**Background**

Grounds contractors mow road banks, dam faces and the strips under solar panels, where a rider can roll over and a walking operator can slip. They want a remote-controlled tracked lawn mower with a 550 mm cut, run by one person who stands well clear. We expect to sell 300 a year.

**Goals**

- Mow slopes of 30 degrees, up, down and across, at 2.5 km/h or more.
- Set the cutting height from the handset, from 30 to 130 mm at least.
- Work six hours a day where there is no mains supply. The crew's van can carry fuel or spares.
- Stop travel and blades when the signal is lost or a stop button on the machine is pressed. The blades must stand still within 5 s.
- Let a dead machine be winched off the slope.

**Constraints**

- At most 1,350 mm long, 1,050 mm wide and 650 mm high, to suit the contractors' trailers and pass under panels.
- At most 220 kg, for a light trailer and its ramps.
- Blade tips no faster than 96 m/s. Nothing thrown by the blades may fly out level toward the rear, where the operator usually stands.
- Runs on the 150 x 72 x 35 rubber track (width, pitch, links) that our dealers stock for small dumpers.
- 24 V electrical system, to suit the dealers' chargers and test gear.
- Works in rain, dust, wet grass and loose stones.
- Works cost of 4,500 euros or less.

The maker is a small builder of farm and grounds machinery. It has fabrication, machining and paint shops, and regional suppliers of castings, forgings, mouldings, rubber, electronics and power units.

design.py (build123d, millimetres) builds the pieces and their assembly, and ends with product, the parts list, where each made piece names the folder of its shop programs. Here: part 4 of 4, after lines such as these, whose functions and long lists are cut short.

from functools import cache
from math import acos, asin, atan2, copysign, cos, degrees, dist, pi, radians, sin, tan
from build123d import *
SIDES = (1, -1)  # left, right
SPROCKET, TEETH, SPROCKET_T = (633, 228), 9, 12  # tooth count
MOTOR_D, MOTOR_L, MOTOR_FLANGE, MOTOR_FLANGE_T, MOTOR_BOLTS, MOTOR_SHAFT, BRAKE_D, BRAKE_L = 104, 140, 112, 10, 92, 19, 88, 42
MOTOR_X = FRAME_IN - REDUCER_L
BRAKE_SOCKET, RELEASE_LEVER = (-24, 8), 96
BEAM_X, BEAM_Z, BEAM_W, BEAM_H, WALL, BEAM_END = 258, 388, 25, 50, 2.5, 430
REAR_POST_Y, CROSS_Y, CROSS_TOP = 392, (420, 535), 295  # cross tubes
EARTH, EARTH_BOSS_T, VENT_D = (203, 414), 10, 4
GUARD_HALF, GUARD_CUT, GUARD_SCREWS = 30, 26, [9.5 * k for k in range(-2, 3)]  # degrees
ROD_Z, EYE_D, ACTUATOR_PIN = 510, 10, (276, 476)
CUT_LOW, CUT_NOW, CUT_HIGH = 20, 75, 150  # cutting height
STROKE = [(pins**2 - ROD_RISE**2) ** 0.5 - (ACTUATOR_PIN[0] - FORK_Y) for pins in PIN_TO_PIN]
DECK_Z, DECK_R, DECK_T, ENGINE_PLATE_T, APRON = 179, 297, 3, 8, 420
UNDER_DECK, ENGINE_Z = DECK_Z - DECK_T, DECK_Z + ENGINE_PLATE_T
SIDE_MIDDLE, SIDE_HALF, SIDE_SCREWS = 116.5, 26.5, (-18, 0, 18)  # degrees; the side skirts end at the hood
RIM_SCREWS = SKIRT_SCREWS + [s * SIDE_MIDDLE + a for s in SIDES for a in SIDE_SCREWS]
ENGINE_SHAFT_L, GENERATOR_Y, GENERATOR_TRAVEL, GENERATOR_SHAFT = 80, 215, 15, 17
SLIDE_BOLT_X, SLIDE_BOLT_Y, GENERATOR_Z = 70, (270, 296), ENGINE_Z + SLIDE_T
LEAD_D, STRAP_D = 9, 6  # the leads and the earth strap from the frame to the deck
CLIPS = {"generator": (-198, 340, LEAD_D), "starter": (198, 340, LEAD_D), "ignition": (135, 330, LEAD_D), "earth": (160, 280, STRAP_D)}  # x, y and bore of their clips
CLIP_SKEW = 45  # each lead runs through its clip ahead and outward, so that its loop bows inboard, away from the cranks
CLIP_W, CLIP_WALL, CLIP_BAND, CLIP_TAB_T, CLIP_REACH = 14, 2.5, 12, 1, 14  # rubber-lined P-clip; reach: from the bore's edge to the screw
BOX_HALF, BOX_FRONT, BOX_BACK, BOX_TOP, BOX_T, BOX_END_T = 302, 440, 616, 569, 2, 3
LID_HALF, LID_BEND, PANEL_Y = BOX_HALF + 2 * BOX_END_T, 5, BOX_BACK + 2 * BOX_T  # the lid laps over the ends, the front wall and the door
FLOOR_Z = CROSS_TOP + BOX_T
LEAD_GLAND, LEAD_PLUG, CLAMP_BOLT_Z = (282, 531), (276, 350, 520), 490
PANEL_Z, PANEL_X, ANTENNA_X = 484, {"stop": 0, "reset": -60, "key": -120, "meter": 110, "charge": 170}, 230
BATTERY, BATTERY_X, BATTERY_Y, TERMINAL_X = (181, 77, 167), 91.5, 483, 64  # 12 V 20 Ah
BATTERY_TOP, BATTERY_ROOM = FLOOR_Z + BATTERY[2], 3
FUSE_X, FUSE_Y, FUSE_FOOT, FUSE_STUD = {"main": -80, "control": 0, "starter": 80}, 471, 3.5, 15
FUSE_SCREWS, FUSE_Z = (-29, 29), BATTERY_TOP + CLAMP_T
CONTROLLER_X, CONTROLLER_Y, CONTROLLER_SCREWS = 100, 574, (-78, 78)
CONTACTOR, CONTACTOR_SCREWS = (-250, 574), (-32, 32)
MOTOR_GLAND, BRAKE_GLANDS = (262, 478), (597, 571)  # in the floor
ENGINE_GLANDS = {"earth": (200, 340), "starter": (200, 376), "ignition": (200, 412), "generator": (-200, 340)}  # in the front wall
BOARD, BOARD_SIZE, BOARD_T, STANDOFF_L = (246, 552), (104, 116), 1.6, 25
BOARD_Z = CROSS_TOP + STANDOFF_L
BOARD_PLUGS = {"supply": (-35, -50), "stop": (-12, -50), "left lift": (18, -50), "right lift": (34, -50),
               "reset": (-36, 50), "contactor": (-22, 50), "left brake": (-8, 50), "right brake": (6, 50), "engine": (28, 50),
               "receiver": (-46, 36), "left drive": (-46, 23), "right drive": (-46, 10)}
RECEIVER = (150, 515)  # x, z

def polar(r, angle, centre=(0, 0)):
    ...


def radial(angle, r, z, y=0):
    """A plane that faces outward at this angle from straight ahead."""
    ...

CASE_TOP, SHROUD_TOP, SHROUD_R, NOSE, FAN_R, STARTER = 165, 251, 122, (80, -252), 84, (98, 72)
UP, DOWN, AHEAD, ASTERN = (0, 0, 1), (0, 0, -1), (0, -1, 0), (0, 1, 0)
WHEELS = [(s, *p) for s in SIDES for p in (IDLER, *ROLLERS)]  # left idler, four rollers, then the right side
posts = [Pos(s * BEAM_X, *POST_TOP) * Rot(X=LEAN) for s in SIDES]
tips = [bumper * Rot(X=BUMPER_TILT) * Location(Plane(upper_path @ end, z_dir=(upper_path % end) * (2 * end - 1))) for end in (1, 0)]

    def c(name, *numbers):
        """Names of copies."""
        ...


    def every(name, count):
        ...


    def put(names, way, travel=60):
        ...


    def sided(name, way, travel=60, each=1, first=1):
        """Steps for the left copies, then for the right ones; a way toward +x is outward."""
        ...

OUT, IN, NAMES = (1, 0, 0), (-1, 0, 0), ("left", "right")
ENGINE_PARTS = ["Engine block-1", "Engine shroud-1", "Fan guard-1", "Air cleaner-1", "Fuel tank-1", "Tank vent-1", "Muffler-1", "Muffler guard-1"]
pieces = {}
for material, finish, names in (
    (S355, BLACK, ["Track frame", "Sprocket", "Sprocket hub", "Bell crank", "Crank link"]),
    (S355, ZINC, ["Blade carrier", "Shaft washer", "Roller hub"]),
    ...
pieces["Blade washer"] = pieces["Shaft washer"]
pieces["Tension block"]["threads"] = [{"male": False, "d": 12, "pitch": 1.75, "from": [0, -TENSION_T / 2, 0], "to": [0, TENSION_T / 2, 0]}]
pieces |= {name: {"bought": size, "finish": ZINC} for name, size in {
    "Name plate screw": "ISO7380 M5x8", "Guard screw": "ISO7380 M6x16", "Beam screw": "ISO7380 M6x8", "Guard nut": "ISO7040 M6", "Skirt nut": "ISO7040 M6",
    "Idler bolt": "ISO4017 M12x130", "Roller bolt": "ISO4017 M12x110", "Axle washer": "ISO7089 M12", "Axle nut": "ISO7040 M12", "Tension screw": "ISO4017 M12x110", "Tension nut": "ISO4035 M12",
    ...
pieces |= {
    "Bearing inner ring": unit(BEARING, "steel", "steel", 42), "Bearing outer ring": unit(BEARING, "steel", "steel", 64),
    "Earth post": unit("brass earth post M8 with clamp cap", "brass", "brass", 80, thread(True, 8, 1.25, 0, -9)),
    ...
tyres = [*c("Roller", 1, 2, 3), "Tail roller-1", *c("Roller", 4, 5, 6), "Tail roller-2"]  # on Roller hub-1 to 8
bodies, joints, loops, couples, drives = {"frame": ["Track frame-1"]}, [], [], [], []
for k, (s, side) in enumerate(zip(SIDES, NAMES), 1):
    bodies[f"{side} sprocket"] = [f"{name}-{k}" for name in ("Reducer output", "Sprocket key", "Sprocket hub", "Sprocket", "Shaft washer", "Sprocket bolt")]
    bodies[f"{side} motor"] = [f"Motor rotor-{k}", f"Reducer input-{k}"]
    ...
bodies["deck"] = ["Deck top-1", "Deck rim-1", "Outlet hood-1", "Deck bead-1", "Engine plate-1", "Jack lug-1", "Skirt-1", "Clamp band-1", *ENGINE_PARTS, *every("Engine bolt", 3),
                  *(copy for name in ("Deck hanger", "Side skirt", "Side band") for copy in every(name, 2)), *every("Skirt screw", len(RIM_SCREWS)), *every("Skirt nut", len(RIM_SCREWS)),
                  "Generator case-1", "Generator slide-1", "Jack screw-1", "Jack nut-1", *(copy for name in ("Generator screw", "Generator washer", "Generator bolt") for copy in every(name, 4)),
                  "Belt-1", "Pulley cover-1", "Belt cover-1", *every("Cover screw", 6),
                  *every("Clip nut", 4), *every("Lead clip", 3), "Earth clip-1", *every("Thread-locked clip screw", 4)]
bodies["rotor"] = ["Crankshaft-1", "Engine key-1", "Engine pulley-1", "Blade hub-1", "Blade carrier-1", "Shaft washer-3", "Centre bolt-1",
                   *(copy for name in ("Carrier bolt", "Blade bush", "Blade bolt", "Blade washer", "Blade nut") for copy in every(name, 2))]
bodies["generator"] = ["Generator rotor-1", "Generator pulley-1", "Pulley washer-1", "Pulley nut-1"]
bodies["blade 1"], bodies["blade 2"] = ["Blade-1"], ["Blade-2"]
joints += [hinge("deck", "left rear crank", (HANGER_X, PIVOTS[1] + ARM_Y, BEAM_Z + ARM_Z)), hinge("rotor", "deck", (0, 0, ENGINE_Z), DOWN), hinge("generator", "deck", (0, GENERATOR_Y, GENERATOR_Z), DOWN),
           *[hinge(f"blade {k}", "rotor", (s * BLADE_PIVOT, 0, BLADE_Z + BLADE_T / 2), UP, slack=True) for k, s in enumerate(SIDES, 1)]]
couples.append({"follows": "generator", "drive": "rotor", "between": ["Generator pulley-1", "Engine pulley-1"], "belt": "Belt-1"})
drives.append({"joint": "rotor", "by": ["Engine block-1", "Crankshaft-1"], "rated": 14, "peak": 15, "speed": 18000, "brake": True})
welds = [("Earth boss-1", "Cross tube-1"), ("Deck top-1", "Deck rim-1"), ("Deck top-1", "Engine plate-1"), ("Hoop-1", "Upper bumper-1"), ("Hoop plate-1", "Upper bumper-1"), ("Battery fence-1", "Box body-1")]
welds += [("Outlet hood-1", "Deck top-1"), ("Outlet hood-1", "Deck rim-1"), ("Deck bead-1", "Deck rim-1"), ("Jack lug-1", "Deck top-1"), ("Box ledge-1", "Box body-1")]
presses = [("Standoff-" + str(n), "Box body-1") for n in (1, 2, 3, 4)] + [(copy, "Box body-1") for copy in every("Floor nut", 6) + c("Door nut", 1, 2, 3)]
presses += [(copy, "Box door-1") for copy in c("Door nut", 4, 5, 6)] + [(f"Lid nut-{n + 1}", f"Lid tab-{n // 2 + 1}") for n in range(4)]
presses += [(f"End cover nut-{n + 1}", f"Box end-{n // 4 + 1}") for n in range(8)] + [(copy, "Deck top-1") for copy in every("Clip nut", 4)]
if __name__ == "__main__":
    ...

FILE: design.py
    for k in (1, 2):
        welds += [(f"{a}-{k}", f"{b}-{k}") for a, b in (
            ("Tension block", "Track frame"), ("Outrigger", "Track frame"), ("Outrigger", "Front post"), ("Side beam", "Front post"), ("Side beam", "Rear post"), ("Deck stop", "Side beam"),
            ("Box bracket", "Side beam"), ("Bumper stay", "Front post"), ("Bumper stub", "Front post"), ("Sprocket", "Sprocket hub"), ("Guide finger", "Tie bar"), ("Fork bridge", "Tie bar"),
            ("Outer cheek", "Fork bridge"), ("Inner cheek", "Fork bridge"), ("Crush sleeve", "Tie bar"))]
        welds += [(f"{a}-{k}", b) for a, b in (("Track frame", "Cross tube-1"), ("Track frame", "Cross tube-2"), ("Rear post", "Cross tube-1"), ("Front post", "Guard rail-1"), ("Bumper stay", "Upper bumper-1"),
                                               ("Bumper stub", "Lower bumper-1"), ("Deck hanger", "Deck top-1"), ("Box end", "Box body-1"), ("Lid tab", "Box lid-1"))]
        presses += [(f"Pipe plug-{k}", "Upper bumper-1"), (f"Pipe plug-{k + 2}", f"Bumper stub-{k}"), (f"Pipe plug-{k + 4}", f"Bumper stub-{k}"), (f"Square plug-{k}", f"Front post-{k}")]
        for n in (2 * k - 1, 2 * k):
            welds += [(f"Actuator post-{n}", f"Side beam-{k}"), (f"Idler disc-{n}", f"Idler hub-{k}")]
            presses += [(f"Pivot bush-{n}", f"Side beam-{k}"), (f"Tie bush-{n}", f"Tie bar-{k}"), (f"Square plug-{n + 2}", f"Tie bar-{k}")]
    hubs = ["Idler hub-1", *c("Roller hub", 1, 2, 3, 4), "Idler hub-2", *c("Roller hub", 5, 6, 7, 8)]
    presses += [(f"Bearing outer ring-{2 * n + m}", hub) for n, hub in enumerate(hubs) for m in (1, 2)]
    glued = [("Receiver-1", "Box body-1")] + [(f"{seal}-{k}", on) for k in (1, 2) for seal, on in (("Lid seal", "Box lid-1"), ("Door seal", "Box door-1"))]
    moulded = zip(tyres, every("Roller hub", 8))
    joins = [[*pair, kind] for kind, pairs in (("weld", welds), ("press", presses), ("glue", glued), ("overmould", moulded)) for pair in pairs]

    def way_of(place):
        return tuple(Plane(place).z_dir)

    # The frame hangs on trestles while deck, pulleys and rotor go in from below.
    order = [
        put("Track frame-1", UP), put("Tension block-1", IN), put(every("Cross tube", 2), IN), put("Earth boss-1", UP), put("Track frame-2", IN), put("Tension block-2", OUT),
        *sided("Outrigger", IN), *sided("Front post", IN), put(every("Rear post", 2), UP), put(every("Side beam", 2), UP), put(every("Deck stop", 2), DOWN),
        put(c("Actuator post", 1, 4), OUT), put(c("Actuator post", 2, 3), IN), put(every("Box bracket", 2), UP),
        {"group": "lower bumper", "steps": [put("Lower bumper-1", UP), put(every("Bumper stub", 2), UP)]}, put("@lower bumper", AHEAD, 120),
        put("Guard rail-1", AHEAD, 150), put(every("Bumper stay", 2), AHEAD), put("Upper bumper-1", AHEAD, 250), put("Hoop-1", UP), put("Hoop plate-1", AHEAD),
        *sided("Pivot bush", IN, each=2), *sided("Beam screw", OUT, 20, 4), *sided("Post screw", IN, 20), put(c("Square plug", 1, 2), way_of(posts[0]), 20), put(c("Pipe plug", 3, 4), DOWN, 20), put(c("Pipe plug", 5, 6), UP, 20),
        *[put(f"Pipe plug-{n}", way_of(place), 20) for n, place in enumerate(tips, 1)], put("Earth post-1", UP, 40),
    ]
    for n, ((s, y, z), hub) in enumerate(zip(WHEELS, hubs), 1):
        k, out, back = (3 - s) // 2, (s, 0, 0), (-s, 0, 0)
        idler = hub.startswith("Idler")
        steps = [put(hub, UP), put(f"Idler disc-{2 * k - 1}", out), put(f"Idler disc-{2 * k}", back)] if idler else [put(hub, UP), put(tyres[n - k - 1], out)]
        steps += [put([f"Bearing inner ring-{m}", f"Bearing outer ring-{m}"], way) for m, way in ((2 * n - 1, out), (2 * n, back))]
        steps += [put(f"Long sleeve-{n}", back), put(f"Long sleeve-{10 + k}" if idler else f"Short sleeve-{n - k}", out)]
        order += [{"group": f"wheel {n}", "steps": steps}, put(f"@wheel {n}", out, 120)]
    order += [
        *sided("Tension slider", IN), *sided("Idler bolt", IN, 140), *sided("Roller bolt", IN, 120, 3), put("Left track plate-1", OUT), put("Right track plate-1", IN),
        *sided("Tail roller screw", OUT, 120), *(step for name in ("Axle washer", "Axle nut") for step in (*sided(name, OUT, 30), *sided(name, OUT, 30, 3, 3), *sided(name, IN, 30, first=9))),
    ]
    for k, s in enumerate(SIDES, 1):
        out, back = (s, 0, 0), (-s, 0, 0)
        order += [
            {"group": f"tensioner {k}", "steps": [put(f"Tension screw-{k}", UP), put(f"Tension nut-{k}", AHEAD, 100)]}, put(f"@tensioner {k}", ASTERN, 100),
            {"group": f"gearmotor {k}", "steps": [put([f"Reducer housing-{k}", f"Reducer output-{k}", f"Reducer input-{k}"], UP), put([f"Motor case-{k}", f"Motor rotor-{k}"], back),
                                                  put(c("Motor screw", *range(4 * k - 3, 4 * k + 1)), back, 30)]},
            {"put": [f"@gearmotor {k}"], "path": [[-s * 60, 0, 0], [0, 150, 0]]}, put(c("Reducer screw", *range(4 * k - 3, 4 * k + 1)), out, 30), put(f"Sprocket key-{k}", ASTERN, 20),
            {"group": f"sprocket {k}", "steps": [put(f"Sprocket hub-{k}", UP), put(f"Sprocket-{k}", out)]}, put(f"@sprocket {k}", out), put(f"Shaft washer-{k}", out, 20), put(f"Sprocket bolt-{k}", out, 40),
            {"put": [f"Track-{k}"], "in_place": "wound"},  # endless: levered over the wheels with the idler run back
        ]
    order += [
        {"group": "deck", "steps": [
            put("Deck top-1", UP), put("Deck rim-1", DOWN), put("Outlet hood-1", DOWN, 120), put("Deck bead-1", AHEAD, 360), put("Engine plate-1", UP), put("Jack lug-1", UP), put(every("Deck hanger", 2), UP),
            put(every("Clip nut", 4), DOWN, 10), put("Skirt-1", AHEAD, 320), put("Clamp band-1", AHEAD, 320),
            *[put(f"Side {name}-{k}", radial(s * SIDE_MIDDLE, 1, 0).z_dir) for k, s in enumerate(SIDES, 1) for name in ("skirt", "band")],
            *[put(f"Skirt {name}-{n}", radial(a, 1, 0).z_dir * s, 20) for n, a in enumerate(RIM_SCREWS, 1) for name, s in (("screw", 1), ("nut", -1))]]},
        put("@deck", DOWN, 380), put(every("Bell crank", 4), UP, 150), *sided("Hanger bush", IN, 30, 2), *sided("Hanger bolt", IN, 30, 2),
        *sided("Pivot sleeve", OUT, 40, 2), *sided("Crank link", OUT, 30, 2), *sided("Pivot screw", OUT, 70, 2), *sided("Jam nut", IN, 20, 2),
    ]
    for k, s in enumerate(SIDES, 1):
        out, back = (s, 0, 0), (-s, 0, 0)
        order += [
            {"group": f"tie bar {k}", "steps": [
                put(f"Tie bar-{k}", UP), put(f"Crush sleeve-{k}", out), put(f"Guide finger-{k}", out), put(f"Fork bridge-{k}", UP), put(f"Outer cheek-{k}", out), put(f"Inner cheek-{k}", back),
                put(c("Tie bush", 2 * k - 1, 2 * k), back), put(c("Pivot sleeve", 2 * k + 3, 2 * k + 4), out), put(f"Square plug-{2 * k + 1}", AHEAD, 20), put(f"Square plug-{2 * k + 2}", ASTERN, 20),
                put(f"Fork bolt-{k}", out, 70), put(f"Fork nut-{k}", back, 20)]},
            put(f"@tie bar {k}", UP, 100), put([f"Front tie screw-{k}", f"Rear tie screw-{k}"], out, 70), put(c("Jam nut", 2 * k + 3, 2 * k + 4), back, 20),
            put([f"Actuator body-{k}", f"Actuator rod-{k}"], UP, 80), put(f"Actuator pin-{k}", out), put(f"Pin washer-{k}", back, 20), put(f"Pin washer-{k + 2}", back, 20), put(f"Pin nut-{k}", back, 20),
            put(c("Spacer", 2 * k - 1, 2 * k), UP, 40), put(f"Rod pin-{k}", out, 70), put(f"Fork nut-{k + 2}", back, 20),
        ]
    order += [
        {"group": "generator", "steps": [put("Generator slide-1", UP), put(["Generator case-1", "Generator rotor-1"], UP), put(every("Generator screw", 4), DOWN, 30)]}, put("@generator", UP, 400),
        put([*ENGINE_PARTS, "Crankshaft-1"], UP, 480), put(every("Engine bolt", 3), DOWN, 30), put("Engine key-1", OUT, 20), put(["Engine pulley-1", "Generator pulley-1"], DOWN, 120),
        put("Pulley washer-1", DOWN, 20), put("Pulley nut-1", DOWN, 20), {"put": ["Belt-1"], "in_place": "wound"},  # endless: laid on with the generator slid forward
        put("Jack screw-1", ASTERN, 55), put("Jack nut-1", AHEAD, 25), put(every("Generator washer", 4), UP, 20), put(every("Generator bolt", 4), UP, 30),
        {"group": "rotor", "steps": [put("Blade hub-1", UP), put("Blade carrier-1", DOWN), put(every("Carrier bolt", 2), DOWN, 30), put(every("Blade", 2), DOWN), put(every("Blade bush", 2), DOWN, 30),
                                     put(every("Blade bolt", 2), DOWN, 50), put(every("Blade washer", 2), UP, 30), put(every("Blade nut", 2), UP, 20)]},
        put("@rotor", DOWN, 120), put("Shaft washer-3", DOWN, 20), put("Centre bolt-1", DOWN, 45),
        *[{"put": [cover], "path": [[0, 0, -8], [0, way * 50, 0], [0, 0, -120]]} for cover, way in (("Pulley cover-1", -1), ("Belt cover-1", 1))], put(every("Cover screw", 6), DOWN, 20),
        {"group": "box", "steps": [
            put("Box body-1", UP), *sided("Box end", OUT), put("Box ledge-1", AHEAD), put("Battery fence-1", UP), put(every("Floor nut", 6), DOWN, 10), put(every("Standoff", 4), DOWN, 30), put(c("Door nut", 1, 2, 3), AHEAD, 10),
            *sided("End cover nut", IN, 10, 4), put(every("Motor gland", 2) + c("Lead gland", 3, 4), DOWN, 20), put(every("Motor gland nut", 2) + c("Lead gland nut", 3, 4), UP, 20),
            put(every("Lead gland", 2) + every("Power gland", 4), AHEAD, 20),
            put(every("Lead gland nut", 2) + every("Power gland nut", 4), ASTERN, 10),
            put([*every("Motor controller", 2), "Contactor-1"], UP, 300), put(every("Floor screw", 6), UP, 20), put("Control board-1", UP, 100), put(every("Board screw", 4), UP, 20), put("Receiver-1", ASTERN, 30)]},
        put("@box", UP, 300), put(every("Box bolt", 4), ASTERN, 20), put(every("Box nut", 4), AHEAD, 100),
        put([*every("Lead clip", 3), "Earth clip-1"], UP, 20), put(every("Thread-locked clip screw", 4), UP, 20),
        *[{"put": [copy], "path": [[0, 0, 36], [0, 20, 0], [0, 0, 250]]} for copy in every("Battery", 2)], put("Battery clamp-1", UP, 130),
        put("Clamp washer-1", AHEAD, 20), put("Clamp bolt-1", AHEAD, 30), put("Clamp nut-1", ASTERN, 20), put(["Main fuse-1", "Control fuse-1", "Starter fuse-1"], UP, 120), put(every("Fuse screw", 6), UP, 20),
        {"group": "door", "steps": [put("Box door-1", UP), put(c("Door nut", 4, 5, 6), AHEAD, 10), put(every("Door seal", 2), AHEAD, 10)]}, put("@door", ASTERN), put(c("Door screw", 1, 2, 3), ASTERN, 20),
        {"group": "lid", "steps": [
            put("Box lid-1", UP), put(every("Lid tab", 2), DOWN), *sided("Lid nut", IN, 10, 2), put(every("Lid seal", 2), DOWN, 140),
            put(["Stop button-1", "Reset button-1", "Key switch-1", "Voltmeter-1", "Charge socket-1", "Antenna-1"], ASTERN), put([*every("Panel nut", 5), "Antenna nut-1"], AHEAD, 50)]},
        put("@lid", UP, 150), *sided("Lid screw", OUT, 20), *sided("Rear lid screw", OUT, 20), put(c("Door screw", 4, 5, 6), ASTERN, 20),
        *sided("Cover gasket", OUT, 30), *sided("End cover", OUT, 30), *sided("End cover screw", OUT, 20, 4), put(every("Lead plug", 2), UP),
        put("Front guard-1", AHEAD), *[put(f"Guard {name}-{n}", radial(a, 1, 0).z_dir * s, 20) for n, a in enumerate(GUARD_SCREWS, 1) for name, s in (("screw", 1), ("nut", -1))],
        put("Name plate-1", AHEAD), put(every("Name plate screw", 4), AHEAD, 20),
    ]

    def lead(d, colour, *points):
        """A cable through points (x, y, z), each on the frame unless a body's name follows; a direction may follow too."""
        spots, through = [Vector(p[:3]) for p in points], []
        for k, p in enumerate(points):
            body = next((word for word in p[3:] if isinstance(word, str)), "frame")
            way = next((word for word in p[3:] if isinstance(word, tuple)), None) or (spots[k + 1] - spots[k]).normalized() + (spots[k] - spots[k - 1]).normalized()
            through.append([body, list(p[:3]), [round(v, 3) for v in Vector(way).normalized()]])
        return {"d": d, "finish": f"{colour} rubber", "through": through}

    def plug(name, way, up=0):
        return BOARD[0] + BOARD_PLUGS[name][0], BOARD[1] + BOARD_PLUGS[name][1], BOARD_Z + BOARD_T + up, way

    def in_plug(s, *spots):
        return [(s * LEAD_PLUG[0], LEAD_PLUG[1] + y, LEAD_PLUG[2], AHEAD) for y in spots]

    def through_front(x, z, out):
        return (x, BOX_FRONT + 12, z, AHEAD), (x, BOX_FRONT - out, z, AHEAD)

    def in_clip(name):
        x, y, d = CLIPS[name]
        turn = copysign(CLIP_SKEW, x) - 90
        return [(*polar(u, turn, (x, y)), DECK_Z + CLIP_WALL + d / 2, "deck", (*polar(1, turn), 0)) for u in (-CLIP_W / 2, CLIP_W / 2)]

    minus, plus_12, middle, plus_24 = [(s * BATTERY_X + u * TERMINAL_X, BATTERY_Y + 20, BATTERY_TOP + 8) for s in SIDES for u in SIDES]
    fuse_in, fuse_out = [{name: (x + u, FUSE_Y, FUSE_Z + 26) for name, x in FUSE_X.items()} for u in (-FUSE_STUD, FUSE_STUD)]
    earth_z = CROSS_TOP + EARTH_BOSS_T + 4
    live, switched, coil = [(CONTACTOR[0] + x, CONTACTOR[1] + y, FLOOR_Z + 68) for x, y in ((-12, 8), (12, 8), (0, -14))]
    sockets = {s: {name: (s * (CONTROLLER_X + x), CONTROLLER_Y - 23, FLOOR_Z + 54) for name, x in (("signal", -48), ("minus", -16), ("plus", 16), ("motor", 48))} for s in SIDES}
    tails = {name: (x, PANEL_Y - 44, PANEL_Z) for name, x in PANEL_X.items()}
    radio = (RECEIVER[0], BOX_FRONT + BOX_T + 15, RECEIVER[1])
    starter = (STARTER[0], STARTER[1] + 46, ENGINE_Z + 110)
    brake = (MOTOR_X - MOTOR_L - BRAKE_L - BRAKE_SOCKET[1], SPROCKET[0] + BRAKE_SOCKET[0], SPROCKET[1])

    # Supply rails
    #   24 V: two 12 V 20 Ah batteries in series, held at 28 V by the generator; its 57 A cover the 1.5 kW of a steady climb at 35 degrees. 80 A main fuse; 10 mm2 wire.
    #   24 V starter: from both batteries, 30 A for seconds; 80 A fuse; 10 mm2.
    #   24 V drive: from the contactor to both motor controllers, 35 A each, 61 A for seconds; 10 mm2.
    #   24 V control: 15 A fuse, then the charging socket, and through the key switch the control board, 10 A at most; 1.5 mm2.
    #   24 V safe: the board's 7.5 A fuse, the stop button's first contact and a self-holding relay; feeds every coil, both brakes and the controllers' enable inputs, 3.7 A; 1 mm2.
    #   24 V lift: the board's 10 A fuse, the stop button's second contact and a master relay; 6 A; 1 mm2.
    #   5 V: made on the board, 0.1 A, for its processor and the receiver.
    #   Minus: from the battery to the earth post on the frame, and by straps to the engine and the generator; 10 mm2.
    # Loads and inputs
    #   Each travel motor and its Hall sensors: its controller, by one cable of 3 x 4 mm2 and 5 x 0.25 mm2. Each controller: a lead for pulse and enable from the board.
    #   Each travel brake: the board's brake relay, by its own lead of 2 x 1 mm2, so that no motor can hold it off downhill.
    #   Each actuator: the board's two reversing relays, 2 x 1 mm2; both run to their limit switches at each start, which squares the deck.
    #   Starter solenoid, ignition and flywheel brake: two relays, 5 x 1 mm2 in corrugated conduit. Receiver: the board's pulse input.
    #   The handset's engine stop drops only the relay of ignition and flywheel brake; the contactor stays closed, and travel runs on the batteries.
    #   The board's two-pole power plugs (two brakes, two lifts, contactor) have five codings; each fits only its own socket.
    #   The stop button, or a lost signal, drops the contactor and the lift, closes the travel and flywheel brakes, and earths the ignition.
    #   Releasing the stop starts nothing: the reset button must latch the safe rail again. The processor senses that rail, and then waits for centred sticks and the handset's start.
    # Each of the four cables to the deck is held only at its gland or the earth post, and in its clip on the deck. Between the two it is a free service loop,
    # which opens as the deck sinks and is still slack at the lowest cut. From the clip to its terminal it rides with the deck
    cables = [
        lead(6, "red", (*plus_12, UP), (0, plus_12[1], 500), (*middle, DOWN)),
        lead(6, "red", (*plus_24, UP), (-146, 497, 512), (-120, 482, 528), (*fuse_in["main"], DOWN)),
        lead(6, "red", (*fuse_out["main"], UP), (-85, 492, 538), (-170, 530, 520), (-250, 575, 440), (*live, DOWN)),
        lead(6, "red", (*plus_24, UP), (-130, 508, 520), (-40, 505, 538), (40, 486, 532), (*fuse_in["starter"], DOWN)),
        lead(3, "red", (*fuse_out["main"], UP), (-40, FUSE_Y, 518), (*fuse_in["control"], DOWN)),
        lead(6, "red", (*switched, UP), (-205, 580, 412), (-145, 572, 412), (*sockets[-1]["plus"], DOWN)),
        lead(6, "red", (*switched, UP), (-200, 592, 428), (0, 590, 425), (85, 570, 410), (*sockets[1]["plus"], DOWN)),
        lead(6, "black", (*minus, UP), (145, 525, 502), (120, 548, 470), (*sockets[1]["minus"], DOWN)),
        lead(6, "black", (*minus, UP), (130, 520, 512), (60, 548, 460), (-55, 545, 410), (*sockets[-1]["minus"], DOWN)),
        *[lead(13, "black", (*sockets[s]["motor"], UP), (s * 208, 532, 418), (s * MOTOR_GLAND[0], MOTOR_GLAND[1], CROSS_TOP + 45, DOWN),
               (s * MOTOR_GLAND[0], MOTOR_GLAND[1], CROSS_TOP - 30, DOWN), (s * 208, 480, 208), (s * (MOTOR_X - 100), SPROCKET[0] - MOTOR_D / 2 - 24, SPROCKET[1], ASTERN)) for s in SIDES],
        *[lead(5, "black", plug(f"{side} brake", UP), (190, y, 420), (40, y, 390), (0, y, CROSS_TOP + 30, DOWN), (0, y, CROSS_TOP - 26, DOWN), (s * brake[0], *brake[1:], (s, 0, 0)))
          for s, side, y in zip(SIDES, NAMES, BRAKE_GLANDS)],
        lead(LEAD_D, "black", (*live, UP), (-248, 555, 404), (-215, 520, 380), (-200, 485, 342), *through_front(*ENGINE_GLANDS["generator"], 30),
             (-180, 365, 336), (-137, 340, 316), (-98, 357, 244, "deck"), (-128, 371, 202, "deck"), *in_clip("generator"),
             (-213, 310, 186, "deck", AHEAD), (-175, 240, 230, "deck"), (-80, GENERATOR_Y, GENERATOR_Z + 95, "deck", OUT)),
        lead(LEAD_D, "black", (*fuse_out["starter"], UP), (135, 482, 538), (200, 505, 510), (224, 505, 430), *through_front(*ENGINE_GLANDS["starter"], 30),
             (178, 362, 367), (130, 337, 334), (95, 360, 249, "deck"), (129, 373, 204, "deck"), *in_clip("starter"),
             (213, 310, 186, "deck", AHEAD), (190, 250, 215, "deck"), (118, 185, 268, "deck"), (starter[0] - 4, starter[1], starter[2] - 4, "deck", AHEAD)),
        lead(6, "black", (*minus, UP), (180, 500, 500), (205, 494, 450), (200, 492, 375), *through_front(*ENGINE_GLANDS["earth"], 30),
             (168, 374, 335, IN), (144, 394, 322, (0, 1, -0.4)), (168, EARTH[1], earth_z + 2, OUT), (EARTH[0] - 16, EARTH[1], earth_z, OUT)),
        lead(STRAP_D, "black", (EARTH[0], EARTH[1] - 16, earth_z, AHEAD), (176, 342, 315), (117, 318, 308), (76, 321, 241, "deck"), (106, 315, 197, "deck"), *in_clip("earth"),
             (173, 256, 185, "deck", AHEAD), (135, 175, 210, "deck"), (STARTER[0], STARTER[1] + 32, ENGINE_Z + 62, "deck", AHEAD)),
        lead(6, "black", (*polar(65, 200, (0, GENERATOR_Y)), GENERATOR_Z + 12, "deck", (-1, -0.4, 0)), (-105, 150, ENGINE_Z + 14, "deck"), (*polar(115, 125), ENGINE_Z + 12, "deck", (0.6, -0.8, 0))),
        lead(LEAD_D, "black", plug("engine", UP, 13), (268, 586, 400), (235, 535, 436), (204, 480, 414), *through_front(*ENGINE_GLANDS["ignition"], 30),
             (171, 355, 400), (105, 334, 364), (47, 365, 270, "deck"), (72, 370, 212, "deck"), *in_clip("ignition"),
             (175, 288, 192, "deck"), (178, 252, 230, "deck"), (128, 185, 290, "deck"), (starter[0] + 5, starter[1], starter[2] + 5, "deck", AHEAD)),
        lead(5, "black", plug("left lift", UP), (266, 508, 380), (282, 505, 450), (282, 480, 522), *through_front(*LEAD_GLAND, 24), *in_plug(1, 16, 2)),
        lead(5, "black", plug("right lift", UP), (268, 518, 420), (215, 520, 535), (0, 520, 553), (-240, 500, 540), (-282, 470, 531), *through_front(-LEAD_GLAND[0], LEAD_GLAND[1], 24),
             *in_plug(-1, 16, 2)),
        *[lead(5, "black", *in_plug(s, -2, -16), (s * BEAM_X, ACTUATOR_PIN[0] + 6, ROD_Z + 14, f"{side} actuator", AHEAD)) for s, side in zip(SIDES, NAMES)],
        lead(3, "red", (*fuse_out["control"], UP), (45, 490, 525), (130, 530, 505), (*tails["charge"], ASTERN)),
        lead(3, "black", (*minus, UP), (162, 525, 494), (*tails["charge"], ASTERN)),
        lead(3, "red", (*fuse_out["control"], UP), (0, 490, 532), (-60, 525, 520), (-110, 548, 490), (*tails["key"], ASTERN)),
        lead(3, "red", (*tails["key"], AHEAD), (-90, 552, 466), (130, 560, 445), (208, 512, 385), plug("supply", DOWN)),
        lead(3, "black", (*minus, UP), (180, 508, 492), (200, 510, 440), (210, 504, 370), plug("supply", DOWN)),
        lead(4, "black", (*tails["meter"], AHEAD), (135, 552, 470), (208, 522, 405), plug("supply", DOWN)),
        lead(6, "yellow", (*tails["stop"], AHEAD), (30, 548, 474), (170, 550, 445), (230, 508, 380), plug("stop", DOWN)),
        lead(4, "yellow", (*tails["reset"], AHEAD), (-30, 556, 466), (150, 585, 440), (208, 600, 380), plug("reset", DOWN)),
        lead(4, "blue", (*coil, UP), (-225, 562, 440), (0, 600, 410), (190, 602, 400), (222, 602, 365), plug("contactor", DOWN)),
        lead(4, "grey", (*sockets[1]["signal"], UP), (75, 565, 380), (175, 572, 380), plug("left drive", DOWN)),
        lead(4, "grey", (*sockets[-1]["signal"], UP), (-25, 545, 385), (172, 552, 380), plug("right drive", DOWN)),
        lead(4, "grey", (radio[0] + 12, *radio[1:], ASTERN), (190, 490, 500), (200, 574, 420), plug("receiver", DOWN)),
        lead(2, "black", (radio[0] - 12, *radio[1:], ASTERN), (165, 520, 520), (225, 570, 490), (ANTENNA_X, PANEL_Y - 12, PANEL_Z, ASTERN)),
    ]

    product = {
        "name": "Remote-controlled tracked slope mower, 550 mm cut",
        "yearly": 300,
        "pieces": pieces,
        "bodies": bodies,
        "joins": joins,
        "joints": joints,
        "loops": loops,
        "couples": couples,
        "drives": drives,
        "cables": cables,
        "order": order,
        "tools": [{"on": "Blade carrier-1", "at": [0, 0, CUT_NOW], "payload_kg": 0}],
        "show": [
            {"move": {"left lift": STROKE[1]}, "seconds": 1.2},
            {"move": {"left lift": STROKE[0] / 2, "rotor": 720}, "seconds": 1.6},
            {"move": {"left sprocket": 360, "right sprocket": 360, "rotor": 2520}, "seconds": 2.2, "steady": True},
            {"move": {"left sprocket": 480, "right sprocket": 240, "rotor": 3240, "left lift": 0}, "seconds": 1},
        ],
        "spec": {"grams": 185000, "volts": 24},
    }
